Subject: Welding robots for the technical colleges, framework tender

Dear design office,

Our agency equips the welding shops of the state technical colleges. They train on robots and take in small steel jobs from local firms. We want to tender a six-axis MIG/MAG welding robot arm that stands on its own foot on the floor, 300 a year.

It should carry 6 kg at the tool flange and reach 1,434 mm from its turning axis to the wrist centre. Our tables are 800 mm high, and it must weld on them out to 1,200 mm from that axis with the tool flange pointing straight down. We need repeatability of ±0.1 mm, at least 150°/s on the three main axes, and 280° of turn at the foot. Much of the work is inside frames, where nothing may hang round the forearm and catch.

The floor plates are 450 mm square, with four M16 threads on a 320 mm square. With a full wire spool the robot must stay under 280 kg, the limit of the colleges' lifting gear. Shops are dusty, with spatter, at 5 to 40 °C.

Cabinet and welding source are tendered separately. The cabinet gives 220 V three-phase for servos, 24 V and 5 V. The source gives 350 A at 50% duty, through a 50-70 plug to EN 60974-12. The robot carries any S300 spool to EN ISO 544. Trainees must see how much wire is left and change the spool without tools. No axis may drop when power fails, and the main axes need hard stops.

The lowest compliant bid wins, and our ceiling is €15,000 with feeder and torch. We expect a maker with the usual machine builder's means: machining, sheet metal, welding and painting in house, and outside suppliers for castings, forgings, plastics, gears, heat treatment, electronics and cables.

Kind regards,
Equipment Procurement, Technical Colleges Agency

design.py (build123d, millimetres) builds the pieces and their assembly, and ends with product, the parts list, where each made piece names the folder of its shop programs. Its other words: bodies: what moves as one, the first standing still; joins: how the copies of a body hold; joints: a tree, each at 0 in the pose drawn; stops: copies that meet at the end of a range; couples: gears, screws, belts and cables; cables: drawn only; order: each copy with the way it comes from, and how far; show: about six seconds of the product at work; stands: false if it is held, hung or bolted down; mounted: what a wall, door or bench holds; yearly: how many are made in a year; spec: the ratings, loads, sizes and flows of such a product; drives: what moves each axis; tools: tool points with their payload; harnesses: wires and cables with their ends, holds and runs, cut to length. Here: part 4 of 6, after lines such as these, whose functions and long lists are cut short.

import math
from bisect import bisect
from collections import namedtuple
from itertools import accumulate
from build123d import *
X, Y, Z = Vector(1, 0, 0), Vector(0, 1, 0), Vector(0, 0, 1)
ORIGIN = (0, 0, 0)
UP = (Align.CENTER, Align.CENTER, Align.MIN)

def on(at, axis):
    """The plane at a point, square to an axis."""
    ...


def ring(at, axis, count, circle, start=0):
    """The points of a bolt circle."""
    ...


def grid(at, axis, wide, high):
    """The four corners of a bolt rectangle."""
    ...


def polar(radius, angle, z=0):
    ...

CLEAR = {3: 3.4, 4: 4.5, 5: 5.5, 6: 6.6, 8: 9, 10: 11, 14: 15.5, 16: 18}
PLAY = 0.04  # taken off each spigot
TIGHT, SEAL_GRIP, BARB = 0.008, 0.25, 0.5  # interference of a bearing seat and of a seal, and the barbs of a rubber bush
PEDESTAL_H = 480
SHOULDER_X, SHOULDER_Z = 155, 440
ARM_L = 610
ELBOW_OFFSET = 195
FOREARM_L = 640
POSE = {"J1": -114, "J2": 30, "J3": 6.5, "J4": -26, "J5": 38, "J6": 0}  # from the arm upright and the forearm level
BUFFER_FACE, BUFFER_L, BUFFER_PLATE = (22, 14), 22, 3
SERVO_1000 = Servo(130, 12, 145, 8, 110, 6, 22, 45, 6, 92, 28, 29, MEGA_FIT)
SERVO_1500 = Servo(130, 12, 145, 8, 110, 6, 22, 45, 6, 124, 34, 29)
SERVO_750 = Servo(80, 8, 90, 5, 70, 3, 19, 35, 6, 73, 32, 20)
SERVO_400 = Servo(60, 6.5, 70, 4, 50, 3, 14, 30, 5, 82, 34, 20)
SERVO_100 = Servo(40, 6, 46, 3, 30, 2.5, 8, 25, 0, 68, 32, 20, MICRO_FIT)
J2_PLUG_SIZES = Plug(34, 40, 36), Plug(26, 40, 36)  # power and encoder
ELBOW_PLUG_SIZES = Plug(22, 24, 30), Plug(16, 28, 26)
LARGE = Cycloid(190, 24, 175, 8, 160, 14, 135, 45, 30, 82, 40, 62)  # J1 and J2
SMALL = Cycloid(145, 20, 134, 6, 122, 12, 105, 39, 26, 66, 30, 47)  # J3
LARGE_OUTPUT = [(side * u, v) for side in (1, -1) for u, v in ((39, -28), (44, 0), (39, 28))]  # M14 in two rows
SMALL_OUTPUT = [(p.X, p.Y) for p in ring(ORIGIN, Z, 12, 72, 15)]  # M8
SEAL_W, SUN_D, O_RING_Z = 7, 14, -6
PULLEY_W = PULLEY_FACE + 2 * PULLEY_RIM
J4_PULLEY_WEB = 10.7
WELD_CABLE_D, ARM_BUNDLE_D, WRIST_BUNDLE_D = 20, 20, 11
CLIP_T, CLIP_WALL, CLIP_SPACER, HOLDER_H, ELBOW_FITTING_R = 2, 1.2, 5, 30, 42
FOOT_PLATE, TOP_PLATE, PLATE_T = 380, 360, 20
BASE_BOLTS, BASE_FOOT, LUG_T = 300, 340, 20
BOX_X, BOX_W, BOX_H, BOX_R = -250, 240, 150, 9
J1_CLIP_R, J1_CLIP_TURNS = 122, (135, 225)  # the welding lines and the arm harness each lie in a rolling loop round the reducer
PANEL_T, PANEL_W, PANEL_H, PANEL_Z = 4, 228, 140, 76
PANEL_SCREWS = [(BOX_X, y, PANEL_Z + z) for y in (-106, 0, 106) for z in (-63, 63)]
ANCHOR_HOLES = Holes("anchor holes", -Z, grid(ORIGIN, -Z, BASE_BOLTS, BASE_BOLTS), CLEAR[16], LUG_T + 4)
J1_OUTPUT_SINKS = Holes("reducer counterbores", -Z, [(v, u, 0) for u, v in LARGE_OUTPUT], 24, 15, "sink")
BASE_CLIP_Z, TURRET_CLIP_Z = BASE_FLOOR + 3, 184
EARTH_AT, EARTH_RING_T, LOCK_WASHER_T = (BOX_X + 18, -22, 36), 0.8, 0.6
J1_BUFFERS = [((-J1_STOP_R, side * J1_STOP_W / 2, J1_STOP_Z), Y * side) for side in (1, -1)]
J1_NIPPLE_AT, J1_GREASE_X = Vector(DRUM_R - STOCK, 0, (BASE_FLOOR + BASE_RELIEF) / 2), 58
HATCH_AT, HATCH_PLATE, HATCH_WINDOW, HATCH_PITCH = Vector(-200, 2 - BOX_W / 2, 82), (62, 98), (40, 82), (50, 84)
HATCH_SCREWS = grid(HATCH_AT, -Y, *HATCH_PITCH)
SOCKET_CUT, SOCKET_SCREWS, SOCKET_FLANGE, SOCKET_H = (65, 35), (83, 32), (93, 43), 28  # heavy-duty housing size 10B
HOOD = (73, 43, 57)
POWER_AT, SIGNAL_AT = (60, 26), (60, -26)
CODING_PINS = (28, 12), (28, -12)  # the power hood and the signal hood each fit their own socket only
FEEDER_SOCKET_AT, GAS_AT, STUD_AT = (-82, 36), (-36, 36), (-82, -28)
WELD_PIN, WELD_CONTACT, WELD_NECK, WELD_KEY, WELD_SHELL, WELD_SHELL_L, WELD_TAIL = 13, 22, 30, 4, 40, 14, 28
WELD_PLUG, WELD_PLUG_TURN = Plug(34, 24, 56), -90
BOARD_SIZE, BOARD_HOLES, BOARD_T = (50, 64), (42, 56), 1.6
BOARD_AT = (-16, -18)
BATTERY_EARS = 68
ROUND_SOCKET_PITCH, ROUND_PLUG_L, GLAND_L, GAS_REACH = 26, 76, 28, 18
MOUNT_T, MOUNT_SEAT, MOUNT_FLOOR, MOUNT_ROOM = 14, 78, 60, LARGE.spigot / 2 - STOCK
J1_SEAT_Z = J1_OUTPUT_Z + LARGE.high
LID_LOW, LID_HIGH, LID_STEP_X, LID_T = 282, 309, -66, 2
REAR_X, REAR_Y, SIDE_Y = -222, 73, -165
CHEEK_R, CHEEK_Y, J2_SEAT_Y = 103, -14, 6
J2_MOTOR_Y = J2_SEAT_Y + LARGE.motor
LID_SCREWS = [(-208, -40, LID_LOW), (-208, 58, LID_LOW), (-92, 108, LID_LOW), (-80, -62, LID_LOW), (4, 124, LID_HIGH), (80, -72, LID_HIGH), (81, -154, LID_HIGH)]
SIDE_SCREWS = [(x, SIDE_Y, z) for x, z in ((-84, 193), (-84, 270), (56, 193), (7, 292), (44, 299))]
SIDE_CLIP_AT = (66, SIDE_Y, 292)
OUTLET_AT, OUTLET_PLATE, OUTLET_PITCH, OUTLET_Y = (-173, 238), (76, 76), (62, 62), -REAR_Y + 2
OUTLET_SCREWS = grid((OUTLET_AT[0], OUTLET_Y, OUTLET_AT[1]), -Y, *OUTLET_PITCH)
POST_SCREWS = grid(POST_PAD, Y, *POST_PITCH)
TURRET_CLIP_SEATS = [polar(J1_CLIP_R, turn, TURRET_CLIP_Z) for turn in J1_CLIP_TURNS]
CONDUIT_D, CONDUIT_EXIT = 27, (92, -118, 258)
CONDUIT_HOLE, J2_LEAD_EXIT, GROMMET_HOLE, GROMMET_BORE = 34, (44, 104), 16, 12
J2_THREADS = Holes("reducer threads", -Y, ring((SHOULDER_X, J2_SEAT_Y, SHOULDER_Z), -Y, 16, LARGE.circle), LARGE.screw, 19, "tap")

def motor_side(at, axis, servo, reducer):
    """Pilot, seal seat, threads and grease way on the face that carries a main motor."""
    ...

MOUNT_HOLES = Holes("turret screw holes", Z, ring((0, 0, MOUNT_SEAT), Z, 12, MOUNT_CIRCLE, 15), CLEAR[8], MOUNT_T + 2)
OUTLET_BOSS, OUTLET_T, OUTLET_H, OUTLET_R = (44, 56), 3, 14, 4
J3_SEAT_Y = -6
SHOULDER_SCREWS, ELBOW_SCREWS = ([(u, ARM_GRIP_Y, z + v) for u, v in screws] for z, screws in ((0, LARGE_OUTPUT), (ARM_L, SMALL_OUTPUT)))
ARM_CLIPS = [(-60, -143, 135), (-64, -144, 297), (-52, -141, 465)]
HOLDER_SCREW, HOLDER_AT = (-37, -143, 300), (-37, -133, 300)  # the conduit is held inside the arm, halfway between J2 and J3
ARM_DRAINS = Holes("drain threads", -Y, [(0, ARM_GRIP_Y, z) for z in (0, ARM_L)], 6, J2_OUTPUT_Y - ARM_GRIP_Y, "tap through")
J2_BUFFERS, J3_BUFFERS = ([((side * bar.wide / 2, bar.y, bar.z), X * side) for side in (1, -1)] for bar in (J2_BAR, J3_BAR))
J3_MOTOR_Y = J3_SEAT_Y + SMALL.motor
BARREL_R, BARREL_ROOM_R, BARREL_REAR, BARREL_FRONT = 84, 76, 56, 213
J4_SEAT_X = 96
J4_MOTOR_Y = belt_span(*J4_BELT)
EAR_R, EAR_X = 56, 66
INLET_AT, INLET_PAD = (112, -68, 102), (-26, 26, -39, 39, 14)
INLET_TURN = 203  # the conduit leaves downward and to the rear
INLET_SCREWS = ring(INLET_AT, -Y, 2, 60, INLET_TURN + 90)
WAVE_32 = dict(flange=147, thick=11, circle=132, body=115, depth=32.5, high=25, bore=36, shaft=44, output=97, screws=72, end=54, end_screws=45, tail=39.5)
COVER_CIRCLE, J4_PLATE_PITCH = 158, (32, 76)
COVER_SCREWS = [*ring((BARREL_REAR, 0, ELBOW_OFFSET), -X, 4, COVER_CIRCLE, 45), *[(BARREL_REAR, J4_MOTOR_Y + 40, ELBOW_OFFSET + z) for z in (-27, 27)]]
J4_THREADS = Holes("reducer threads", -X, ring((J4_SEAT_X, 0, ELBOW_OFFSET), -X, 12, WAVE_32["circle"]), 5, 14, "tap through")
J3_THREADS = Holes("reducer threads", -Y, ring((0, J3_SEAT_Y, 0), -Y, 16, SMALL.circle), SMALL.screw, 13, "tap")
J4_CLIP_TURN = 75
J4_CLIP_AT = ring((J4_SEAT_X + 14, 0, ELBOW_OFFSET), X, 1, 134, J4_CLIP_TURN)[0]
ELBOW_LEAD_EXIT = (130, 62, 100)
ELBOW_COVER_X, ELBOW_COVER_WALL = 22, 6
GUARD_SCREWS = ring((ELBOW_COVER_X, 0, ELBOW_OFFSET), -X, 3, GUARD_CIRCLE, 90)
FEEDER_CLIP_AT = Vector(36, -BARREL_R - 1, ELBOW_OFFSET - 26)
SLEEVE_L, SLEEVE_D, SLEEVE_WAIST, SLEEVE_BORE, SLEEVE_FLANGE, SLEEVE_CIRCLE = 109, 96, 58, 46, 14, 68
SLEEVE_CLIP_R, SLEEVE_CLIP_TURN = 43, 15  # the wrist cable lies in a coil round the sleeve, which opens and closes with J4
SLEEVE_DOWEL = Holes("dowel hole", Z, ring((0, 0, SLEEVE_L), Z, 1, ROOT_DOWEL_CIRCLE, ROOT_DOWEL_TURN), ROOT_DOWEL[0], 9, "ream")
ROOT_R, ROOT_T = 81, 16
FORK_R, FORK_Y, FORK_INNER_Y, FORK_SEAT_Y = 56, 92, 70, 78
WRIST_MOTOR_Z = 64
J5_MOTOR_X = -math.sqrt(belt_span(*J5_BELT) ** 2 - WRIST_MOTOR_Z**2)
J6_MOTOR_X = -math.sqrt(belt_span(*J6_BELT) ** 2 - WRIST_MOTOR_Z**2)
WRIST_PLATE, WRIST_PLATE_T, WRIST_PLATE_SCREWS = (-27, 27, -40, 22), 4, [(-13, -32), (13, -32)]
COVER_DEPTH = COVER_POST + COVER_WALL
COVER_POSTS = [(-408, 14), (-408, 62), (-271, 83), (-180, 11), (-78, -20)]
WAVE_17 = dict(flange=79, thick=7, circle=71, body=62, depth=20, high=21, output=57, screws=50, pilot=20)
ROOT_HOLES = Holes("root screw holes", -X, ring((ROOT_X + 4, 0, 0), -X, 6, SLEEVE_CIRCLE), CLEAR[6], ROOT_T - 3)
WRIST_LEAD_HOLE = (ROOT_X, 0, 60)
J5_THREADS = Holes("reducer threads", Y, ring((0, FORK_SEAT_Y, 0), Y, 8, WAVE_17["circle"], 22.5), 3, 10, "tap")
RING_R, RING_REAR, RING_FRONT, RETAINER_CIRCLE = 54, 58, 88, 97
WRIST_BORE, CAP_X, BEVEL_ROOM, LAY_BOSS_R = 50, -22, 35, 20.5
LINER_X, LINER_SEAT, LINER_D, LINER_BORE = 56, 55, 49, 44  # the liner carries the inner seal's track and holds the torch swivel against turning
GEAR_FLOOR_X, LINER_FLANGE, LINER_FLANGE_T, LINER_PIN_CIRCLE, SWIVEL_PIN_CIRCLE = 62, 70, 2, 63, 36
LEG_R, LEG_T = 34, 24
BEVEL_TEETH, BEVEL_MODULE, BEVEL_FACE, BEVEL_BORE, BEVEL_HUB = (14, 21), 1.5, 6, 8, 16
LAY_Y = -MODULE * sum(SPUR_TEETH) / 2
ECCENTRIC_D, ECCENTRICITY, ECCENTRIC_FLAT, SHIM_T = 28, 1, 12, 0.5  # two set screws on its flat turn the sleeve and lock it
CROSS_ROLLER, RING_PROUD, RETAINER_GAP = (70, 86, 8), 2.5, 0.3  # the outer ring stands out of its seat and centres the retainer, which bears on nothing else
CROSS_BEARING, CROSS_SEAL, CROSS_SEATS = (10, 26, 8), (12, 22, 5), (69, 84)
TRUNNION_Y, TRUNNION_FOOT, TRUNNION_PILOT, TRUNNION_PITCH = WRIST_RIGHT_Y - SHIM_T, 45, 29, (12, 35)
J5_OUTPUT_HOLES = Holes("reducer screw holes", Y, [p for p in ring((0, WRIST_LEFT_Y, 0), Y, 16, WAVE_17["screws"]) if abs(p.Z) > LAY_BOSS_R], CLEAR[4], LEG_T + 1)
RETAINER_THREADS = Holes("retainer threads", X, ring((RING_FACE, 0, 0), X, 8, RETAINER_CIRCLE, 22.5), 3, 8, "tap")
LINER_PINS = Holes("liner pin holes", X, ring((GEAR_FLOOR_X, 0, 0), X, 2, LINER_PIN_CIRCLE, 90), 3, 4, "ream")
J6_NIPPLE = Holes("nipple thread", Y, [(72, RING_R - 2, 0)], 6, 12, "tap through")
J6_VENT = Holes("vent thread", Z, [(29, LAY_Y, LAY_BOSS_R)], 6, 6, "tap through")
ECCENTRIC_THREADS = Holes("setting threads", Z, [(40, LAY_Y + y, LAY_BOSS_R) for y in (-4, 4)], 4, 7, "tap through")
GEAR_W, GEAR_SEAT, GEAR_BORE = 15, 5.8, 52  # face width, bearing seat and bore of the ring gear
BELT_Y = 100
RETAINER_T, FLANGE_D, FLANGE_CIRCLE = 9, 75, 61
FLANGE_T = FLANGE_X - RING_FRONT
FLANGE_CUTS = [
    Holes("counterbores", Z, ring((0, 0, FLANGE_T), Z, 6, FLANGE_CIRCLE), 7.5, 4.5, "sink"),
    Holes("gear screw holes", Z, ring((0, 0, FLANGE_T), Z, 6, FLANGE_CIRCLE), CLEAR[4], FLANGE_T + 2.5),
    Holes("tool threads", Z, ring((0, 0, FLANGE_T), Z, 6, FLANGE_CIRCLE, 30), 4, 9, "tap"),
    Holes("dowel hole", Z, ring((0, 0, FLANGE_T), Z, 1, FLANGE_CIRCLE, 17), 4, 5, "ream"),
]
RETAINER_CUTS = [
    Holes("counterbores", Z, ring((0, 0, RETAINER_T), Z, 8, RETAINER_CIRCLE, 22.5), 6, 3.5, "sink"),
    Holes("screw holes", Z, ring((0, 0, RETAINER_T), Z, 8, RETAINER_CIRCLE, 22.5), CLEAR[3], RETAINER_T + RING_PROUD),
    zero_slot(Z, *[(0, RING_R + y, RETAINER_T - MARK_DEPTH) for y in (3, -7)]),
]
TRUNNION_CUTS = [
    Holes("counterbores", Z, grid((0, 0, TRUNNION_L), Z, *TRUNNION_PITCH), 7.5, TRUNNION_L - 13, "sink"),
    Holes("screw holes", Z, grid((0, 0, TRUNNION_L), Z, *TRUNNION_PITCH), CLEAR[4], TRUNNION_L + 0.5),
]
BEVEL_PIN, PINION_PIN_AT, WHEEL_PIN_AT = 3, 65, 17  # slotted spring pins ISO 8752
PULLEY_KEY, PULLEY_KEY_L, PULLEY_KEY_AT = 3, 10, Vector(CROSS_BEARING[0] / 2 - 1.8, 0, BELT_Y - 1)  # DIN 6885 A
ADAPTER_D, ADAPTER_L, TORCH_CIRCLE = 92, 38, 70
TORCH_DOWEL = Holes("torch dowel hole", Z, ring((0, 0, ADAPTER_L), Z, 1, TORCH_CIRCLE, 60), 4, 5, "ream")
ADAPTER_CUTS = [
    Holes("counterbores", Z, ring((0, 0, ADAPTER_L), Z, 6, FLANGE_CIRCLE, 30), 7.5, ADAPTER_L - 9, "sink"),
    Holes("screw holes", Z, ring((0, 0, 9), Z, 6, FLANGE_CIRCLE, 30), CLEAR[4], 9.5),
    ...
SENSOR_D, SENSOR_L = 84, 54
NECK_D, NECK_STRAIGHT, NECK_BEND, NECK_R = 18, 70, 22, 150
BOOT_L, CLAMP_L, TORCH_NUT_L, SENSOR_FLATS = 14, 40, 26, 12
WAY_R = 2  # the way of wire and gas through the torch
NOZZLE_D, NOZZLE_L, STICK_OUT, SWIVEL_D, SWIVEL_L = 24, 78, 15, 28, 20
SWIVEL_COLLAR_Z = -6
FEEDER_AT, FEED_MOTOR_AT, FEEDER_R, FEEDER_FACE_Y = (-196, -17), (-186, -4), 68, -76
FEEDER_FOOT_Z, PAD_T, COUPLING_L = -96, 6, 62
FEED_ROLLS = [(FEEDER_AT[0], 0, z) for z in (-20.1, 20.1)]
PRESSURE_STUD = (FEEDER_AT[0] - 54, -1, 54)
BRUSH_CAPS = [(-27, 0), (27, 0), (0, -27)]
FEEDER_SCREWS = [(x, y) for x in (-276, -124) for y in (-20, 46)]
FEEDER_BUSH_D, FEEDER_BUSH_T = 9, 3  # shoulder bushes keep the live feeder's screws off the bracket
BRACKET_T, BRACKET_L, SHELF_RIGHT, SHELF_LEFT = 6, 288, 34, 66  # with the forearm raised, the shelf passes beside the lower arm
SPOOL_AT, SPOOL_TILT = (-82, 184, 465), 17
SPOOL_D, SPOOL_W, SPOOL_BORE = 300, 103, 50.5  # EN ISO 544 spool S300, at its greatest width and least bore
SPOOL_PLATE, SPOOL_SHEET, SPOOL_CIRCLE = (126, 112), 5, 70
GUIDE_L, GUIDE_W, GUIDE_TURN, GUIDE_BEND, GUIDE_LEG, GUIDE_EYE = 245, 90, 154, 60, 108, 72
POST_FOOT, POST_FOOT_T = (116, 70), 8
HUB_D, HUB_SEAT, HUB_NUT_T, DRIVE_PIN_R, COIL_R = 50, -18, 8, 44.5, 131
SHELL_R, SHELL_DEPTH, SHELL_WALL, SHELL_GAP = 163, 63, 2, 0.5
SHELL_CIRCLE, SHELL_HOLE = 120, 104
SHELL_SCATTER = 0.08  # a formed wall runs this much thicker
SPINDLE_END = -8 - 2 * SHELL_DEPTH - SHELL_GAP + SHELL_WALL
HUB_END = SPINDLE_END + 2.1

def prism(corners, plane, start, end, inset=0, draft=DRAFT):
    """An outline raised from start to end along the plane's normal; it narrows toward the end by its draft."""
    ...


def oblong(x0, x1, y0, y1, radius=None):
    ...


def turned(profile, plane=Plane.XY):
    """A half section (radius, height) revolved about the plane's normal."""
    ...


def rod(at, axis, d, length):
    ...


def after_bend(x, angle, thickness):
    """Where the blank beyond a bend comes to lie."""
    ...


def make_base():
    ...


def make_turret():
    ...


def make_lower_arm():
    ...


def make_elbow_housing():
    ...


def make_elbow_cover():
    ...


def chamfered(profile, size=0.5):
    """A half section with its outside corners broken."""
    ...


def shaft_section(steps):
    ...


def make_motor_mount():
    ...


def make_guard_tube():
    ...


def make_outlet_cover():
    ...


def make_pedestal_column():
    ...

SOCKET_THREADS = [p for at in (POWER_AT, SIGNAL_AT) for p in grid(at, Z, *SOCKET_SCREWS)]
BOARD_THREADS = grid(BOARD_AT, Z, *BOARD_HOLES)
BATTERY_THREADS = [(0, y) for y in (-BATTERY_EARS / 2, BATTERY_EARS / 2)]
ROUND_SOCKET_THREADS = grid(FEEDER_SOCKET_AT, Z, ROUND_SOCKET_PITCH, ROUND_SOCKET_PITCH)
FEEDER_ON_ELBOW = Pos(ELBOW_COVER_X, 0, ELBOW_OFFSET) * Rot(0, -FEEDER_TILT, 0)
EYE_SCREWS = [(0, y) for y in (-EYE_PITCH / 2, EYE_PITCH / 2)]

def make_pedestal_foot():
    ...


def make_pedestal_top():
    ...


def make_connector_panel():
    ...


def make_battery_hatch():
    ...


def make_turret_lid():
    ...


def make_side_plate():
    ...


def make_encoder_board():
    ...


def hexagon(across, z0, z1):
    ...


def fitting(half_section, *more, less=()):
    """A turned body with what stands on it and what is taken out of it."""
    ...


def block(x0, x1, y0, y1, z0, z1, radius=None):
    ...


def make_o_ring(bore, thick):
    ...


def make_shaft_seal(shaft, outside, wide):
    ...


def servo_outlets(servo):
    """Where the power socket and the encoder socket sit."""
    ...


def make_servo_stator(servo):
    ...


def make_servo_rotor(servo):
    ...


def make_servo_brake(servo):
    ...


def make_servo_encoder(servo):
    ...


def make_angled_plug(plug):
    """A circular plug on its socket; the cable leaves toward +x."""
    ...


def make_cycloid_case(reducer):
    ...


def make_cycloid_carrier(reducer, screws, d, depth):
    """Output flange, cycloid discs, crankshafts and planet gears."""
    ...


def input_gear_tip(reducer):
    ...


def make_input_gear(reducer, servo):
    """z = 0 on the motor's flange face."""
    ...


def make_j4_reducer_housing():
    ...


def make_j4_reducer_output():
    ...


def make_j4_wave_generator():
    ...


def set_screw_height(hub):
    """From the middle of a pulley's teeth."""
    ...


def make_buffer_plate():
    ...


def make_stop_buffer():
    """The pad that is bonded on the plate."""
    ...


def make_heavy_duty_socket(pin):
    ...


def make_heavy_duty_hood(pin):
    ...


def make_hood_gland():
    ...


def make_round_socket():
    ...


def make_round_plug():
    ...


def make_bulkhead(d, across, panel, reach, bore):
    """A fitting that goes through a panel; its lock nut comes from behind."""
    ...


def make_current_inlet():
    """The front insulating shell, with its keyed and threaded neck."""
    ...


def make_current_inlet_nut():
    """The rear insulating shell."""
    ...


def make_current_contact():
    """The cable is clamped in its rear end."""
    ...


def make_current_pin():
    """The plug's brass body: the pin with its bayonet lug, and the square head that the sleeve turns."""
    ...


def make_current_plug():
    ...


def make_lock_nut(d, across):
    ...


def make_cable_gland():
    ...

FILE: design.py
def make_grommet(hole, bore, panel):
    r = hole / 2
    return fitting([(bore / 2, -panel - 2), (r + 2.5, -panel - 2, 1.5), (r + 2.5, -panel), (r, -panel), (r, 0), (r + 2.5, 0), (r + 2.5, 2, 1.5), (bore / 2, 2)])


def make_bush(hole, bore, length):
    r = hole / 2
    barbs = [corner for z in (-5, -3, -1) for corner in ((r + BARB, z), (r, z))]
    return fitting([(bore / 2, -length), (r - 0.5, -length), (r, -7), *barbs, (r, 0), (r + 2.5, 0), (r + 2.5, 2), (bore / 2, 2)])


def clip_centre(d):
    """The middle of a P-clip's loop, from its screw."""
    return Vector(d / 2 + CLIP_WALL + 5, 0, d / 2 + CLIP_WALL)


def make_p_clip(d):
    centre = clip_centre(d)
    return fitting(None, rod(centre - Y * 6, Y, d + 2 * CLIP_WALL, 12), prism([(-6, -6, 4), (centre.X, -6), (centre.X, 6), (-6, 6, 4)], Plane.XY, 0, CLIP_T, draft=0),
                   less=[rod(centre - Y * 6, Y, d, 12), rod(ORIGIN, Z, 5.3, CLIP_T)])


def make_conduit_holder():
    centre = Vector(0, 0, HOLDER_H)
    return fitting(None, rod(centre - Y * 8, Y, CONDUIT_D + 6, 16), block(-8, 8, -8, 8, 0, HOLDER_H), less=[rod(centre - Y * 8, Y, CONDUIT_D, 16), rod(ORIGIN, Z, 5, 10)])


def make_conduit_elbow():
    """A flanged 90 degree fitting; the conduit leaves toward +x."""
    with BuildPart() as elbow:
        with BuildSketch(Plane.XY.offset(4)):
            Circle(CONDUIT_D / 2 + 4)
            Circle(CONDUIT_D / 2, mode=Mode.SUBTRACT)
        revolve(axis=Axis((ELBOW_FITTING_R, 0, 4), Y), revolution_arc=90)
        add(turned(oblong(CONDUIT_D / 2, CONDUIT_D / 2 + 5.5, 0, 16), on((ELBOW_FITTING_R, 0, ELBOW_FITTING_R + 4), X)))
        with BuildSketch():
            RectangleRounded(46, 74, 12)
            Circle(CONDUIT_D / 2, mode=Mode.SUBTRACT)
            with Locations((0, -30), (0, 30)):
                Circle(CLEAR[5] / 2, mode=Mode.SUBTRACT)
        extrude(amount=4)
    return elbow.part


def make_battery_box():
    return fitting(None, block(-16, 16, -29, 29, 0, 17, 3), block(-5, 5, -BATTERY_EARS / 2 - 4, BATTERY_EARS / 2 + 4, 0, 3, 3),
                   less=[rod((0, y, 0), Z, CLEAR[3], 3) for y in (-BATTERY_EARS / 2, BATTERY_EARS / 2)])


# Welding gear


def make_feeder_body():
    (x, z), (motor_x, motor_z) = FEEDER_AT, FEED_MOTOR_AT
    face = -FEEDER_FACE_Y
    with BuildPart() as feeder:
        add(turned([(0, 14), (FEEDER_R + 2, 14, 4), (FEEDER_R + 2, 32, 4), (0, 32)], on((x, 0, z), -Y)))  # gearbox
        add(turned([(0, 30), (FEEDER_R - 10, 30), (FEEDER_R - 10, 37), (FEEDER_R + 4, 40), (FEEDER_R + 4, 48), (FEEDER_R, 48), (FEEDER_R, face - 14, 5), (FEEDER_R - 7, face - 13),
                    (FEEDER_R - 9, face - 7, 3), (40, face - 6), (38, face, 2), (13, face), (12, face + 4, 2), (0, face + 4)], on((motor_x, 0, motor_z), -Y)))
        add([rod(p, -Y, 11, 18) for p in ring((motor_x, -35, motor_z), -Y, 6, 2 * FEEDER_R + 2, 50)])
        add(block(4 - BRACKET_L, -102, 4 - SHELF_RIGHT, 56, FEEDER_FOOT_Z, FEEDER_FOOT_Z + 8, 5))
        add(block(x - 52, x + 52, -29, -15, FEEDER_FOOT_Z, z - 30))
        add(block(x - 72, x + 90, -16, -8, -42, 44))
        add(block(x - 72, x - 54, -8, 14, -16, 34, 3))  # inlet guide
        add(block(x + 56, x + 90, -8, 16, -20, 20, 3))  # torch socket
        add(block(x + 72, x + 90, -26, -8, 26, 44))  # control socket
        add(block(x - 66, x + 30, -14, 12, 44, 54, 3))  # pressure arm
        add(rod(PRESSURE_STUD, Z, 6, 12))
        add([turned([(0, -26), (19.2, -26), (19.2, -18), (8, -18), (8, 0), (0, 0)], on(at, Y)) for at in FEED_ROLLS], mode=Mode.SUBTRACT)
        add([rod((u, v, FEEDER_FOOT_Z), Z, 6, 8) for u, v in FEEDER_SCREWS], mode=Mode.SUBTRACT)
        add([rod((x - 80, 0, 0), X, 2, 180), rod((x - 72, 0, 0), X, 10, 13)], mode=Mode.SUBTRACT)
        add([rod((motor_x, FEEDER_FACE_Y + 3, motor_z), Y, 72, 2), *[rod((motor_x + u, FEEDER_FACE_Y, motor_z + v), Y, 16, 3) for u, v in BRUSH_CAPS]], mode=Mode.SUBTRACT)
    return feeder.part


def make_feed_roll():
    return fitting([(0, -26), (19, -26), (19, -18), (8, -18), (8, -6), (20, -6), (20, -0.6), (19.4, 0), (20, 0.6), (20, 6), (7, 6), (7, 12), (0, 12)])


def make_brush_holder():
    """Three brush caps on a plate behind the motor's face."""
    return fitting([(0, -5), (36, -5), (36, -3), (0, -3)], *[turned([(0, -3), (8, -3), (8, 9, 2), (0, 9)], on(at, Z)) for at in BRUSH_CAPS])


def make_pressure_knob():
    return fitting([(0, 15), (3, 15), (3, 0), (10, 0), (10, 14), (12, 16), (12, 38, 3), (0, 38)])


def make_gas_valve():
    return fitting(None, block(0, 34, -32, -2, -70, -42, 3), rod((17, -32, -56), -Y, 24, 22))


def make_conduit_coupling():
    return fitting([(1, -10), (5, -10), (5, 0), (7, 0), (7, 14), (10, 14), (10, 44), (7, 50), (7, COUPLING_L), (1, COUPLING_L)])


def make_spool_spindle():
    """z = 0 on the guide arm, the spool toward -z."""
    end = SPINDLE_END
    return fitting([(0, end - 14), (4, end - 14), (4, end), (14, end), (14, end + 2), (11, end + 2), (11, -13.8), (12, -13.8), (12, SHELL_SCATTER - 8), (66, SHELL_SCATTER - 8), (66, 0), (0, 0)],
                   less=[rod(p, -Z, d, 8) for d, circle, start in ((8, SPOOL_CIRCLE, 60), (5, SHELL_CIRCLE, 0)) for p in ring(ORIGIN, Z, 3, circle, start)])


def make_spool_hub():
    r = HUB_D / 2
    return fitting([(11.1, HUB_END), (r, HUB_END), (r, HUB_SEAT), (31, HUB_SEAT), (31, HUB_SEAT + 4), (11.1, HUB_SEAT + 4)],
                   block(0, 50, -6, 6, HUB_SEAT, HUB_SEAT + 4).cut(rod((0, 0, HUB_SEAT), Z, 40, 4)), rod((DRIVE_PIN_R, 0, HUB_SEAT), -Z, 9.6, 10))


def make_hub_nut():
    return fitting(oblong(HUB_D / 2, 38, -HUB_NUT_T, 0), less=[rod(p, -Z, 10, HUB_NUT_T) for p in ring(ORIGIN, Z, 8, 80)])


def make_spool():
    r, bore = SPOOL_D / 2, SPOOL_BORE / 2
    return fitting([(bore, -SPOOL_W), (r, -SPOOL_W), (r, 4 - SPOOL_W), (100, 4 - SPOOL_W), (100, -4), (r, -4), (r, 0), (bore, 0)], less=[rod((DRIVE_PIN_R, 0, 0), -Z, 10, 14)])


def make_wire_coil():
    return fitting(oblong(100, COIL_R, 4 - SPOOL_W, -4))


def make_star_knob():
    return fitting([(4, 0), (10, 0), (10, 10), (20, 14), (20, 24, 3), (0, 24), (0, 16), (4, 16)], less=[rod(p, Z, 12, 25) for p in ring(ORIGIN, Z, 7, 45)])


def make_torch_swivel():
    """The part of the torch that takes the cable and doesn't turn with J6; current and gas pass its sliding stem, the sensor's contact two insulated slip rings on it."""
    r, collar = SWIVEL_D / 2, SWIVEL_PIN_CIRCLE / 2 + 4
    return fitting([(WAY_R, -SWIVEL_L), (r - 1, -SWIVEL_L), (r, 2 - SWIVEL_L), (r, SWIVEL_COLLAR_Z), (collar, SWIVEL_COLLAR_Z), (collar, -3.3), (9.95, -3.3), (9.95, 16), (WAY_R, 16)],
                   *[turned(shaft_section([(4, 0, 6)]), on(p, -Z)) for p in ring((0, 0, SWIVEL_COLLAR_Z), Z, 2, SWIVEL_PIN_CIRCLE)])


def make_shock_sensor():
    """z = 0 on the adapter."""
    r = SENSOR_D / 2
    with BuildPart() as sensor:
        add(turned([(WAY_R, 16.1), (10, 16.1), (10, -3), ((WRIST_BORE - PLAY) / 2, -3), ((WRIST_BORE - PLAY) / 2, 0), (r - 3, 0), (r + 2, 16), (r + 2, SENSOR_L - 12), (r - 9, SENSOR_L), (WAY_R, SENSOR_L)]))
        with BuildSketch(Plane.XY.offset(-3)):
            RegularPolygon(r - 0.5, SENSOR_FLATS, major_radius=False)
        extrude(amount=SENSOR_L + 3, mode=Mode.INTERSECT)
        add([s for p in ring(ORIGIN, Z, 3, TORCH_CIRCLE) for s in (rod(p, Z, CLEAR[5], 31), rod(p + Z * 31, Z, 9.5, 30))], mode=Mode.SUBTRACT)
        add(rod(TORCH_DOWEL.points[0] - Z * ADAPTER_L, Z, TORCH_DOWEL.d + PLAY / 2, 6), mode=Mode.SUBTRACT)
    return sensor.part


def make_torch_boot():
    return fitting([(WAY_R, 0), (25, 0), (25, 5, 2), (21, 7), (23, 11, 1), (19, BOOT_L), (WAY_R, BOOT_L)])


def make_torch_clamp():
    return fitting([(WAY_R, 0), (22, 0), (22, 6), (18, CLAMP_L - TORCH_NUT_L), (12, CLAMP_L - TORCH_NUT_L), (12, CLAMP_L), (WAY_R, CLAMP_L)])


def make_torch_nut():
    """With the head of its locking screw."""
    return fitting(None, hexagon(32, 0, TORCH_NUT_L) & turned(chamfered(oblong(0, 18, 0, TORCH_NUT_L), 2)), rod((0, -14, TORCH_NUT_L / 2), -Y, 10, 6), less=[rod(ORIGIN, Z, 24, TORCH_NUT_L)])


def neck_end():
    return Pos(0, NECK_R, NECK_STRAIGHT) * Rot(-NECK_BEND, 0, 0) * Pos(0, -NECK_R, 0)


def make_torch_neck():
    with BuildPart() as neck:
        Cylinder(NECK_D / 2, NECK_STRAIGHT, align=UP)
        Hole(WAY_R)
        revolve(neck.faces().sort_by(Axis.Z)[-1], Axis((0, NECK_R, NECK_STRAIGHT), -X), NECK_BEND)
    return neck.part


def make_gas_nozzle():
    """With the diffuser, the contact tip and the wire's end."""
    r = NOZZLE_D / 2
    return fitting([(0, 44), (WAY_R, 44), (WAY_R, 0), (r, 0), (r, NOZZLE_L - 24), (9, NOZZLE_L), (7.5, NOZZLE_L), (r - 2, NOZZLE_L - 24), (r - 2, 24), (6, 24), (6, 48), (4, 48), (3, NOZZLE_L - 1),
                    (0.6, NOZZLE_L - 1), (0.6, NOZZLE_L + STICK_OUT), (0, NOZZLE_L + STICK_OUT)], less=[rod((-7, 0, 36), X, 3, 14)])


# Where the links stand
BASE = Pos(0, 0, PEDESTAL_H) * Rot(0, 0, -POSE["J1"])
TURRET = Pos(0, 0, PEDESTAL_H)
ARM = TURRET * Pos(SHOULDER_X, 0, SHOULDER_Z) * Rot(0, POSE["J2"], 0)
ELBOW = ARM * Pos(0, 0, ARM_L) * Rot(0, POSE["J3"], 0)
FOREARM = ELBOW * Pos(FOREARM_L, 0, ELBOW_OFFSET) * Rot(POSE["J4"], 0, 0)
WRIST = FOREARM * Rot(0, POSE["J5"], 0)
FLANGE = WRIST * Rot(POSE["J6"], 0, 0)


def seat(frame, at, axis, turn=0):
    """The place of a piece whose z lies along an axis of a link."""
    return frame * on(at, axis).location * Rot(0, 0, turn)


def lift(height):
    return Pos(0, 0, height)


def point(frame, *at):
    return [round(v, 3) for v in (frame * Pos(*at)).position]


def way(frame, direction):
    return [round(v, 6) for v in (frame * Pos(Vector(direction).normalized())).position - frame.position]


# Where the units stand
PANEL = BASE * Plane(origin=(BOX_X, 0, PANEL_Z), x_dir=-Y, z_dir=-X).location
SOCKETS = [seat(PANEL, (*at, PANEL_T), Z) for at in (POWER_AT, SIGNAL_AT)]
HOOD_GLANDS = [seat(socket, (HOOD[0] / 2, 0, SOCKET_H + 30), X) for socket in SOCKETS]

FEEDER_SOCKET, GAS_INLET, WELD_INLET = (seat(PANEL, (*at, PANEL_T), Z) for at in (FEEDER_SOCKET_AT, GAS_AT, STUD_AT))
BOARD = seat(PANEL, (*BOARD_AT, -10), -Z)
WELD_PLUG_SEAT = seat(WELD_INLET, (0, 0, WELD_SHELL_L), Z, WELD_PLUG_TURN)
HATCH = seat(BASE, HATCH_AT, -Y)
BATTERY = seat(HATCH, ORIGIN, -Z)
BUFFERS = [seat(frame, at, axis, turn) for frame, seats, turn in ((BASE, J1_BUFFERS, 0), (ARM, J2_BUFFERS, 90), (ARM, J3_BUFFERS, 0)) for at, axis in seats]
J1_REDUCER = seat(TURRET, (0, 0, J1_SEAT_Z), -Z)
J1_CARRIER = seat(BASE, (0, 0, J1_SEAT_Z), -Z, 90)
J1_MOTOR = TURRET * lift(J1_SEAT_Z + LARGE.motor)
J2_REDUCER = seat(TURRET, (SHOULDER_X, J2_SEAT_Y, SHOULDER_Z), -Y)
J2_CARRIER = seat(ARM, (0, J2_SEAT_Y, 0), -Y)
J2_MOTOR = seat(TURRET, (SHOULDER_X, J2_MOTOR_Y, SHOULDER_Z), Y, 180) * Rot(0, 180, 0)
J2_PLUGS = [seat(J2_MOTOR, at, Y, 180) for at in servo_outlets(SERVO_1500)]
J3_REDUCER = seat(ELBOW, (0, J3_SEAT_Y, 0), -Y)
J3_CARRIER = seat(ARM, (0, J3_SEAT_Y, ARM_L), -Y)
J3_MOTOR = seat(ELBOW, (0, J3_MOTOR_Y, 0), -Y, -90)
J3_PLUGS = [seat(J3_MOTOR, at, Y, 180) for at in servo_outlets(SERVO_750)]
J4_REDUCER = seat(ELBOW, (J4_SEAT_X - WAVE_32["thick"], 0, ELBOW_OFFSET), X)
J4_OUTPUT = J4_REDUCER * Rot(0, 0, POSE["J4"])
SLEEVE = J4_OUTPUT * lift(WAVE_32["high"])
J4_BELT_X = J4_SEAT_X - WAVE_32["thick"] - WAVE_32["tail"] - J4_PULLEY_WEB + PULLEY_W / 2
J4_PULLEY = seat(ELBOW, (J4_BELT_X, 0, ELBOW_OFFSET), -X)
J4_MOTOR = seat(ELBOW, (EAR_X + BRACKET_T, J4_MOTOR_Y, ELBOW_OFFSET), -X)
J4_PLUGS = [seat(J4_MOTOR, at, Y) for at in servo_outlets(SERVO_400)]
J4_MOTOR_PULLEY = J4_PULLEY * Pos(J4_MOTOR_Y, 0, 0)
J5_REDUCER = seat(FOREARM, (0, FORK_SEAT_Y, 0), -Y)
J5_MOTOR = seat(FOREARM, (J5_MOTOR_X, FORK_SEAT_Y, WRIST_MOTOR_Z), Y, 180)
J6_MOTOR = seat(FOREARM, (J6_MOTOR_X, -FORK_SEAT_Y, WRIST_MOTOR_Z), -Y)
WRIST_MOTORS = [J5_MOTOR, J6_MOTOR]
WRIST_CASES = [J5_MOTOR * Rot(0, 0, -90), J6_MOTOR * Rot(0, 0, 90)]  # the sockets face the elbow
J5_MOTOR_PULLEY, J6_MOTOR_PULLEY = (motor * lift(BELT_Y - FORK_SEAT_Y) for motor in WRIST_MOTORS)
J5_PULLEY = seat(FOREARM, (0, BELT_Y, 0), Y)
J6_PULLEY = seat(WRIST, (0, -BELT_Y, 0), -Y)
CROSS = seat(WRIST, ORIGIN, -Y)
TRUNNION = CROSS * lift(-TRUNNION_Y)
CROSS_BEARINGS = [CROSS * lift(z) for z in CROSS_SEATS]
BEVEL_PINION = CROSS * lift(-LAY_Y)
LAY = seat(WRIST, (0, LAY_Y, 0), X)
LINER = seat(WRIST, (LINER_X, 0, 0), X)
TOOL = seat(FLANGE, (RING_FRONT, 0, 0), X)
RING_GEAR = TOOL * lift(-CROSS_ROLLER[2] - GEAR_W)
ADAPTER = TOOL * lift(FLANGE_T)
SENSOR = ADAPTER * lift(ADAPTER_L)
NECK = SENSOR * lift(SENSOR_L + BOOT_L + CLAMP_L)
FEEDER = ELBOW * FEEDER_ON_ELBOW
FEEDER_INLET = seat(FEEDER, (FEEDER_AT[0] - 72, 0, 0), -X)
SPOOL = seat(TURRET, SPOOL_AT, -Y, SPOOL_TILT)
SPINDLE = SPOOL * lift(-2 * SPOOL_SHEET)
HUB = SPINDLE * Rot(0, 0, 60)
GUIDE = SPINDLE * Rot(0, 0, GUIDE_TURN)
EYE = GUIDE * after_bend(GUIDE_L, -GUIDE_BEND, SPOOL_SHEET) * Pos(GUIDE_L + GUIDE_EYE, 0, SPOOL_SHEET)
OUTER_SHELL = seat(SPINDLE, (0, 0, -8 - SHELL_DEPTH - SHELL_GAP), -Z)
OUTLET = seat(TURRET, (OUTLET_AT[0], OUTLET_Y, OUTLET_AT[1]), -Y)
INLET = seat(ELBOW, INLET_AT, -Y, INLET_TURN)
CONDUIT_BUSH = seat(TURRET, CONDUIT_EXIT, X) * lift(2)
LID_GROMMET = TURRET * Pos(*J2_LEAD_EXIT, LID_HIGH + LID_T)
ELBOW_BUSH = seat(ELBOW, ELBOW_LEAD_EXIT, Y)
ROOT_BUSH = seat(FOREARM, WRIST_LEAD_HOLE, -X)
WELD_LOOP, ARM_LOOP = ([seat(BASE, polar(J1_CLIP_R, turn, BASE_CLIP_Z), Z, turn), seat(TURRET, at, -Z, -turn)] for turn, at in zip(J1_CLIP_TURNS, TURRET_CLIP_SEATS))
EARTH = seat(BASE, EARTH_AT, -X)
WELD_CLIPS = [seat(TURRET, SIDE_CLIP_AT, -Y, -50) * lift(LID_T), *[seat(ARM, at, -Y, turn) * lift(CLIP_SPACER) for at, turn in zip(ARM_CLIPS, (14, -2, -6))]]
FEEDER_CLIP = seat(ELBOW, FEEDER_CLIP_AT, -Y, 217) * lift(CLIP_SPACER)
J4_CLIP = seat(ELBOW, J4_CLIP_AT, X, J4_CLIP_TURN + 180)
SLEEVE_CLIP = seat(SLEEVE, polar(SLEEVE_CLIP_R, SLEEVE_CLIP_TURN, SLEEVE_L - SLEEVE_FLANGE), -Z, -SLEEVE_CLIP_TURN)
ARM_HOLDER = seat(ARM, HOLDER_AT, Y)
J1_PORT, J2_PORT, J3_PORT = ([seat(frame, p, axis) for p in motor_side(at, axis, servo, reducer)[-1].points] for frame, at, axis, servo, reducer in (
    (J1_MOTOR, ORIGIN, Z, SERVO_1000, LARGE), (TURRET, (SHOULDER_X, J2_MOTOR_Y, SHOULDER_Z), Y, SERVO_1500, LARGE), (ELBOW, (0, J3_MOTOR_Y, 0), Y, SERVO_750, SMALL)))
J1_MOTOR *= Rot(0, 180, 0)


def heads(frame, points, axis, height=0):
    return [seat(frame, p, axis) * lift(height) for p in points]


def motor_heads(frame, servo):
    return heads(frame, ring(ORIGIN, Z, 4, servo.circle, 45), -Z, servo.flange)


def plate_heads(motor, height):
    return heads(motor, WRIST_PLATE_SCREWS, Z, WRIST_PLATE_T + height)


def pin_head(shaft, at):
    return heads(shaft, [(0, 0, at)], -X, BEVEL_HUB / 2)


def feeder_heads(height):
    return heads(FEEDER, [(x, y, FEEDER_FOOT_Z) for x, y in FEEDER_SCREWS], -Z, PAD_T + BRACKET_T + height)


def cover_heads(side, height):
    return heads(FOREARM, [(x, side * FORK_Y, z) for x, z in COVER_POSTS], Y * side, height)


# Each set of fasteners: its piece and the places of its copies.
# Cap screws are class 12.9; the earth screw has a serrated washer, the vent screws go in with thread sealant, and all others but those of covers with thread locker
FIXINGS = {
    "anchor washers": ("Washer M16", heads(BASE, ANCHOR_HOLES.points, Z, LUG_T)),
    "anchors": ("Screw M16x40", heads(BASE, ANCHOR_HOLES.points, Z, LUG_T + 3)),
    "J1 output": ("Screw M14x35", heads(BASE, J1_OUTPUT_SINKS.points, -Z, -J1_OUTPUT_SINKS.depth)),
    "J1 case": ("Screw M8x40", heads(J1_REDUCER, ring(ORIGIN, Z, 16, LARGE.circle), Z, LARGE.thick)),
    "J1 mount": ("Screw M8x30", heads(TURRET * lift(J1_SEAT_Z), MOUNT_HOLES.points, -Z, MOUNT_T)),
    "J1 motor": ("Screw M8x25", motor_heads(J1_MOTOR, SERVO_1000)),
    "J1 gear": ("Screw M5x25", [J1_MOTOR * lift(input_gear_tip(LARGE))]),
    "J1 stop": ("Button screw M4x10", [buffer * lift(BUFFER_PLATE) for buffer in BUFFERS[:2]]),
    "arm stops": ("Button screw M4x10", [buffer * lift(BUFFER_PLATE) for buffer in BUFFERS[2:]]),
    "J2 case": ("Painted screw M8x40", heads(TURRET, J2_THREADS.points, -Y, LARGE.thick)),
    "J2 washers": ("Hard washer M14", heads(ARM, SHOULDER_SCREWS, -Y)),
    "J2 output": ("Painted screw M14x40", heads(ARM, SHOULDER_SCREWS, -Y, 2.5)),
    "J2 motor": ("Screw M8x25", motor_heads(J2_MOTOR, SERVO_1500)),
    "J2 gear": ("Screw M5x25", [J2_MOTOR * lift(input_gear_tip(LARGE))]),
    "J3 case": ("Painted screw M6x30", heads(ELBOW, J3_THREADS.points, -Y, SMALL.thick)),
    "J3 washers": ("Hard washer M8", heads(ARM, ELBOW_SCREWS, -Y)),
    "J3 output": ("Painted screw M8x25", heads(ARM, ELBOW_SCREWS, -Y, 1.6)),
    "J3 motor": ("Screw M5x16", motor_heads(J3_MOTOR, SERVO_750)),
    "J3 gear": ("Screw M5x25", [J3_MOTOR * lift(input_gear_tip(SMALL))]),
    "J1 nipple": ("Base grease nipple", heads(BASE, [J1_NIPPLE_AT], X)),
    "J2 nipple": ("Grease nipple", J2_PORT),
    "J3 nipple": ("Grease nipple", J3_PORT),
    "J6 nipple": ("Grease nipple", heads(WRIST, J6_NIPPLE.points, Y)),
    "J1 vent": ("Screw M6x6", J1_PORT),
    "arm vents": ("Painted screw M6x6", heads(ARM, ARM_DRAINS.points, -Y)),
    "J6 vent": ("Set screw M6x6", heads(WRIST, J6_VENT.points, Z)),
    "J4 case": ("Screw M5x20", heads(ELBOW, J4_THREADS.points, -X, WAVE_32["thick"])),
    "J4 sleeve": ("Screw M5x20", heads(SLEEVE, ring(ORIGIN, Z, 6, WAVE_32["screws"], 30), Z, SLEEVE_FLANGE)),
    "J4 pulley": ("Screw M4x16", heads(J4_PULLEY, ring(ORIGIN, Z, 6, WAVE_32["end_screws"]), Z, PULLEY_W / 2)),
    "J4 motor": ("Screw M4x12", motor_heads(J4_MOTOR, SERVO_400)),
    "J4 plate washers": ("Washer M5", heads(J4_MOTOR, grid(ORIGIN, Z, *J4_PLATE_PITCH), -Z)),
    "J4 plate": ("Screw M5x16", heads(J4_MOTOR, grid(ORIGIN, Z, *J4_PLATE_PITCH), -Z, 1)),
    "J4 motor pulley": ("Set screw M4x4", heads(J4_MOTOR_PULLEY, [(SERVO_400.shaft / 2 + SERVO_400.key * 0.4, 0, set_screw_height(True))], X, 4)),
    "J4 clip": ("Button screw M5x10", [J4_CLIP * lift(CLIP_T)]),
    "sleeve clip": ("Button screw M5x10", [SLEEVE_CLIP * lift(CLIP_T)]),
    "elbow cover": ("Screw M5x45", heads(ELBOW, COVER_SCREWS[4:], -X, BARREL_REAR - ELBOW_COVER_X)),
    "feeder bracket": ("Screw M5x50", heads(ELBOW, COVER_SCREWS[:4], -X, BARREL_REAR - ELBOW_COVER_X + BRACKET_T)),
    "guard tube": ("Button screw M4x8", heads(ELBOW, GUARD_SCREWS, -X, 3)),
    "root dowel": ("Root dowel", heads(SLEEVE, SLEEVE_DOWEL.points, Z, -SLEEVE_DOWEL.depth)),
    "forearm washers": ("Hard washer M6", heads(FOREARM, ROOT_HOLES.points, X, ROOT_T - 4)),
    "forearm": ("Screw M6x25", heads(FOREARM, ROOT_HOLES.points, X, ROOT_T - 4 + 1.6)),
    "J5 case": ("Screw M3x14", heads(FOREARM, J5_THREADS.points, Y, WAVE_17["thick"])),
    "J5 output": ("Painted screw M4x30", heads(WRIST, J5_OUTPUT_HOLES.points, -Y, LEG_T)),
    "J5 motor": ("Screw M3x10", motor_heads(J5_MOTOR, SERVO_100)),
    "J6 motor": ("Screw M3x10", motor_heads(J6_MOTOR, SERVO_100)),
    "J5 plate washers": ("Washer M4", plate_heads(J5_MOTOR, 0)),
    "J6 plate washers": ("Washer M4", plate_heads(J6_MOTOR, 0)),
    "J5 plate": ("Screw M4x12", plate_heads(J5_MOTOR, 0.8)),
    "J6 plate": ("Screw M4x12", plate_heads(J6_MOTOR, 0.8)),
    "J5 motor pulley": ("Set screw M4x4", heads(J5_MOTOR_PULLEY, [(3.5, 0, set_screw_height(True))], X, 4)),
    "J6 motor pulley": ("Set screw M4x4", heads(J6_MOTOR_PULLEY, [(3.5, 0, set_screw_height(True))], X, 4)),
    "J5 pulley": ("Set screw M4x4", heads(J5_PULLEY, [(3.5, 0, 0)], X, 4)),
    "J6 key": ("Pulley key", heads(CROSS, [PULLEY_KEY_AT], X)),
    "J6 pulley washer": ("Pulley washer", [J6_PULLEY * lift(PULLEY_W / 2)]),
    "J6 pulley": ("Button screw M4x10", [J6_PULLEY * lift(PULLEY_W / 2 + 1.2)]),
    "bevel pinion": ("Bevel gear pin", pin_head(CROSS, PINION_PIN_AT)),
    "bevel wheel": ("Bevel gear pin", pin_head(LAY, WHEEL_PIN_AT)),
    "eccentric": ("Set screw M4x8", heads(WRIST, ECCENTRIC_THREADS.points, Z, ECCENTRICITY + ECCENTRIC_FLAT + 8 - LAY_BOSS_R)),
    "liner pins": ("Liner pin", heads(WRIST, LINER_PINS.points, X, -LINER_PINS.depth)),
    "trunnion": ("Screw M4x20", heads(TRUNNION, TRUNNION_CUTS[0].points, Z, -TRUNNION_CUTS[0].depth)),
    "retainer": ("Screw M3x14", heads(WRIST, RETAINER_THREADS.points, X, RING_PROUD + RETAINER_T - RETAINER_CUTS[0].depth)),
    "tool flange": ("Screw M4x16", heads(TOOL, FLANGE_CUTS[0].points, Z, -FLANGE_CUTS[0].depth)),
    "flange dowel": ("Dowel", heads(TOOL, FLANGE_CUTS[-1].points, Z, -FLANGE_CUTS[-1].depth)),
    "torch dowel": ("Dowel", heads(ADAPTER, TORCH_DOWEL.points, Z, -TORCH_DOWEL.depth)),
    "adapter": ("Screw M4x16", heads(ADAPTER, ADAPTER_CUTS[1].points, Z)),
    "torch": ("Screw M5x40", heads(SENSOR, ring(ORIGIN, Z, 3, TORCH_CIRCLE), Z, 31)),
    "right posts": ("Standoff M4x20", cover_heads(-1, 0)),
    "left posts": ("Standoff M4x20", cover_heads(1, 0)),
    "right cover": ("Button screw M4x8", cover_heads(-1, COVER_DEPTH)),
    "left cover": ("Button screw M4x8", cover_heads(1, COVER_DEPTH)),
    "panel": ("Button screw M5x10", heads(BASE, PANEL_SCREWS, -X, PANEL_T)),
    "sockets": ("Button screw M4x8", heads(PANEL, SOCKET_THREADS, Z, PANEL_T + 4)),
    "round socket": ("Screw M3x6", heads(PANEL, ROUND_SOCKET_THREADS, Z, PANEL_T + 3)),
    "board posts": ("Standoff M3x10", heads(PANEL, BOARD_THREADS, -Z)),
    "board": ("Screw M3x6", heads(BOARD, grid(ORIGIN, Z, *BOARD_HOLES), Z, BOARD_T)),
    "battery": ("Screw M3x6", heads(HATCH, BATTERY_THREADS, -Z, 3)),
    "hatch": ("Button screw M4x10", heads(BASE, HATCH_SCREWS, -Y, PANEL_T)),
    "lid": ("Button screw M5x10", heads(TURRET, LID_SCREWS, Z, LID_T)),
    "side plate": ("Button screw M5x8", heads(TURRET, SIDE_SCREWS, -Y, LID_T)),
    "outlet": ("Button screw M4x8", heads(TURRET, OUTLET_SCREWS, -Y, OUTLET_T)),
    "inlet": ("Screw M5x12", heads(ELBOW, INLET_SCREWS, -Y, 4)),
    "earth washer": ("Serrated washer M5", [EARTH * lift(EARTH_RING_T)]),
    "earth": ("Button screw M5x10", [EARTH * lift(EARTH_RING_T + LOCK_WASHER_T)]),
    "base clips": ("Button screw M5x10", [loop[0] * lift(CLIP_T) for loop in (WELD_LOOP, ARM_LOOP)]),
    "turret clips": ("Button screw M5x10", [loop[1] * lift(CLIP_T) for loop in (WELD_LOOP, ARM_LOOP)]),
    "side clip": ("Button screw M5x10", [WELD_CLIPS[0] * lift(CLIP_T)]),
    "clip spacers": ("Clip spacer", heads(ARM, ARM_CLIPS, -Y)),
    "arm clips": ("Screw M5x16", [clip * lift(CLIP_T) for clip in WELD_CLIPS[1:]]),
    "holder": ("Button screw M5x16", heads(ARM, [HOLDER_SCREW], -Y)),
    "feeder clip spacer": ("Clip spacer", heads(ELBOW, [FEEDER_CLIP_AT], -Y)),
    "feeder clip": ("Screw M5x16", [FEEDER_CLIP * lift(CLIP_T)]),
    "feeder bushes": ("Shoulder bush", feeder_heads(0)),
    "feeder washers": ("Washer M6", feeder_heads(FEEDER_BUSH_T)),
    "feeder": ("Screw M6x25", feeder_heads(FEEDER_BUSH_T + 1.6)),
    "spool post": ("Screw M8x20", heads(TURRET, POST_SCREWS, Y, POST_FOOT_T)),
    "spindle washers": ("Washer M8", heads(SPOOL, ring(ORIGIN, Z, 3, SPOOL_CIRCLE, 60), Z)),
    "spindle": ("Bolt M8x20", heads(SPOOL, ring(ORIGIN, Z, 3, SPOOL_CIRCLE, 60), Z, 1.6)),
    "inner shell": ("Button screw M5x8", heads(SPINDLE, ring(ORIGIN, Z, 3, SHELL_CIRCLE), -Z, 8 + SHELL_WALL)),
    "insulator washers": ("Washer M6", heads(EYE, EYE_SCREWS, Z, PAD_T)),
    "insulator": ("Screw M6x20", heads(EYE, EYE_SCREWS, Z, PAD_T + 1.6)),
    "insulator nuts": ("Nut M6", heads(EYE, EYE_SCREWS, -Z, SPOOL_SHEET)),
}


def copies(piece, shape):
    """Every copy of a fastener."""
    return [place * shape for name, places in FIXINGS.values() if name == piece for place in places]


def each(places, shape):
    return [place * shape for place in places]


if __name__ == "__main__":
    assembly = Compound(children=[
        BASE * lift(-PEDESTAL_H) * make_pedestal_foot(),  # Pedestal foot-1
        BASE * lift(PLATE_T - PEDESTAL_H) * make_pedestal_column(),  # Pedestal column-1
        BASE * lift(-PLATE_T) * make_pedestal_top(),  # Pedestal top-1
        BASE * make_base(),  # Base-1
        *each(BUFFERS, make_buffer_plate()),  # Buffer plate
        *each(BUFFERS, make_stop_buffer()),  # Stop buffer
        PANEL * make_connector_panel(),  # Connector panel-1
        SOCKETS[0] * make_heavy_duty_socket(CODING_PINS[0]),  # Robot socket-1
        SOCKETS[0] * make_heavy_duty_hood(CODING_PINS[0]),  # Robot plug-1
        HOOD_GLANDS[0] * make_hood_gland(),  # Robot plug gland-1
        SOCKETS[1] * make_heavy_duty_socket(CODING_PINS[1]),  # Signal socket-1
        SOCKETS[1] * make_heavy_duty_hood(CODING_PINS[1]),  # Signal plug-1
        HOOD_GLANDS[1] * make_hood_gland(),  # Signal plug gland-1
        FEEDER_SOCKET * make_round_socket(),  # Feeder socket-1
        FEEDER_SOCKET * make_round_plug(),  # Feeder plug-1
        GAS_INLET * make_bulkhead(14, 17, PANEL_T, GAS_REACH, 4),  # Gas inlet-1
        seat(PANEL, GAS_AT, -Z) * make_lock_nut(14, 17),  # Gas inlet nut-1
        WELD_INLET * make_current_inlet(),  # Current inlet-1
        WELD_INLET * make_current_contact(),  # Current contact-1
        seat(PANEL, STUD_AT, -Z, 30) * make_current_inlet_nut(),  # Current inlet nut-1
        WELD_PLUG_SEAT * make_current_plug(),  # Current plug-1
        WELD_PLUG_SEAT * make_current_pin(),  # Current pin-1
        BOARD * make_encoder_board(),  # Encoder board-1
        HATCH * make_battery_hatch(),  # Battery hatch-1
        BATTERY * make_battery_box(),  # Battery box-1
        *each([J1_REDUCER, J2_REDUCER], make_cycloid_case(LARGE)),  # Main reducer case
        *each([J1_CARRIER, J2_CARRIER], make_cycloid_carrier(LARGE, LARGE_OUTPUT, 14, 25)),  # Main reducer carrier
        *each([J1_MOTOR, J2_MOTOR], make_input_gear(LARGE, SERVO_1000)),  # Main input gear
        *each([r * lift(O_RING_Z) for r in (J1_REDUCER, J2_REDUCER)], make_o_ring(LARGE.spigot, 2)),  # Main O ring
        *each([m * lift(SERVO_1000.spigot + 4) for m in (J1_MOTOR, J2_MOTOR)], make_shaft_seal(LARGE.shank, LARGE.seal, SEAL_W)),  # Main shaft seal
        TURRET * lift(J1_SEAT_Z) * make_motor_mount(),  # Motor mount-1
        J1_MOTOR * make_servo_stator(SERVO_1000),  # J1 stator-1
        J1_MOTOR * make_servo_rotor(SERVO_1000),  # J1 rotor-1
        J1_MOTOR * make_servo_brake(SERVO_1000),  # J1 brake-1
        J1_MOTOR * make_servo_encoder(SERVO_1000),  # J1 encoder-1
        TURRET * make_turret(),  # Turret-1
        TURRET * lift(LID_LOW) * make_turret_lid(),  # Turret lid-1
        LID_GROMMET * make_grommet(GROMMET_HOLE, GROMMET_BORE, LID_T),  # Lid grommet-1
        seat(TURRET, (0, SIDE_Y, 0), -Y) * make_side_plate(),  # Side plate-1
        OUTLET * make_outlet_cover(),  # Outlet cover-1
        OUTLET * lift(OUTLET_H) * make_cable_gland(),  # Outlet gland-1
        CONDUIT_BUSH * make_bush(CONDUIT_HOLE, CONDUIT_D, 14),  # Conduit bush-1
        J2_MOTOR * make_servo_stator(SERVO_1500),  # J2 stator-1
        J2_MOTOR * make_servo_rotor(SERVO_1500),  # J2 rotor-1
        J2_MOTOR * make_servo_brake(SERVO_1500),  # J2 brake-1
        J2_MOTOR * make_servo_encoder(SERVO_1500),  # J2 encoder-1
        J2_PLUGS[0] * make_angled_plug(J2_PLUG_SIZES[0]),  # J2 power plug-1
        J2_PLUGS[1] * make_angled_plug(J2_PLUG_SIZES[1]),  # J2 encoder plug-1
        ARM * make_lower_arm(),  # Lower arm-1
        ARM_HOLDER * make_conduit_holder(),  # Conduit holder-1
        J3_REDUCER * make_cycloid_case(SMALL),  # J3 reducer case-1
        J3_CARRIER * make_cycloid_carrier(SMALL, SMALL_OUTPUT, 8, 15),  # J3 reducer carrier-1
        J3_MOTOR * make_input_gear(SMALL, SERVO_750),  # J3 input gear-1
        J3_REDUCER * lift(O_RING_Z) * make_o_ring(SMALL.spigot, 2),  # J3 O ring-1
        J3_MOTOR * lift(SERVO_750.spigot + 4) * make_shaft_seal(SMALL.shank, SMALL.seal, SEAL_W),  # J3 shaft seal-1
        J3_MOTOR * make_servo_stator(SERVO_750),  # J3 stator-1
        J3_MOTOR * make_servo_rotor(SERVO_750),  # J3 rotor-1
        J3_MOTOR * make_servo_brake(SERVO_750),  # J3 brake-1
        J3_MOTOR * make_servo_encoder(SERVO_750),  # J3 encoder-1
        J3_PLUGS[0] * make_angled_plug(ELBOW_PLUG_SIZES[0]),  # J3 power plug-1
        J3_PLUGS[1] * make_angled_plug(ELBOW_PLUG_SIZES[1]),  # J3 encoder plug-1
        ELBOW * make_elbow_housing(),  # Elbow housing-1
        INLET * make_conduit_elbow(),  # Conduit elbow-1
        ELBOW_BUSH * make_bush(25, WRIST_BUNDLE_D, 10),  # Elbow bush-1
        ELBOW * make_elbow_cover(),  # Elbow cover-1
        seat(ELBOW, (ELBOW_COVER_X, 0, ELBOW_OFFSET), X) * make_guard_tube(),  # Guard tube-1
        J4_REDUCER * make_j4_reducer_housing(),  # J4 reducer housing-1
        J4_OUTPUT * make_j4_reducer_output(),  # J4 reducer output-1
        J4_REDUCER * make_j4_wave_generator(),  # J4 wave generator-1
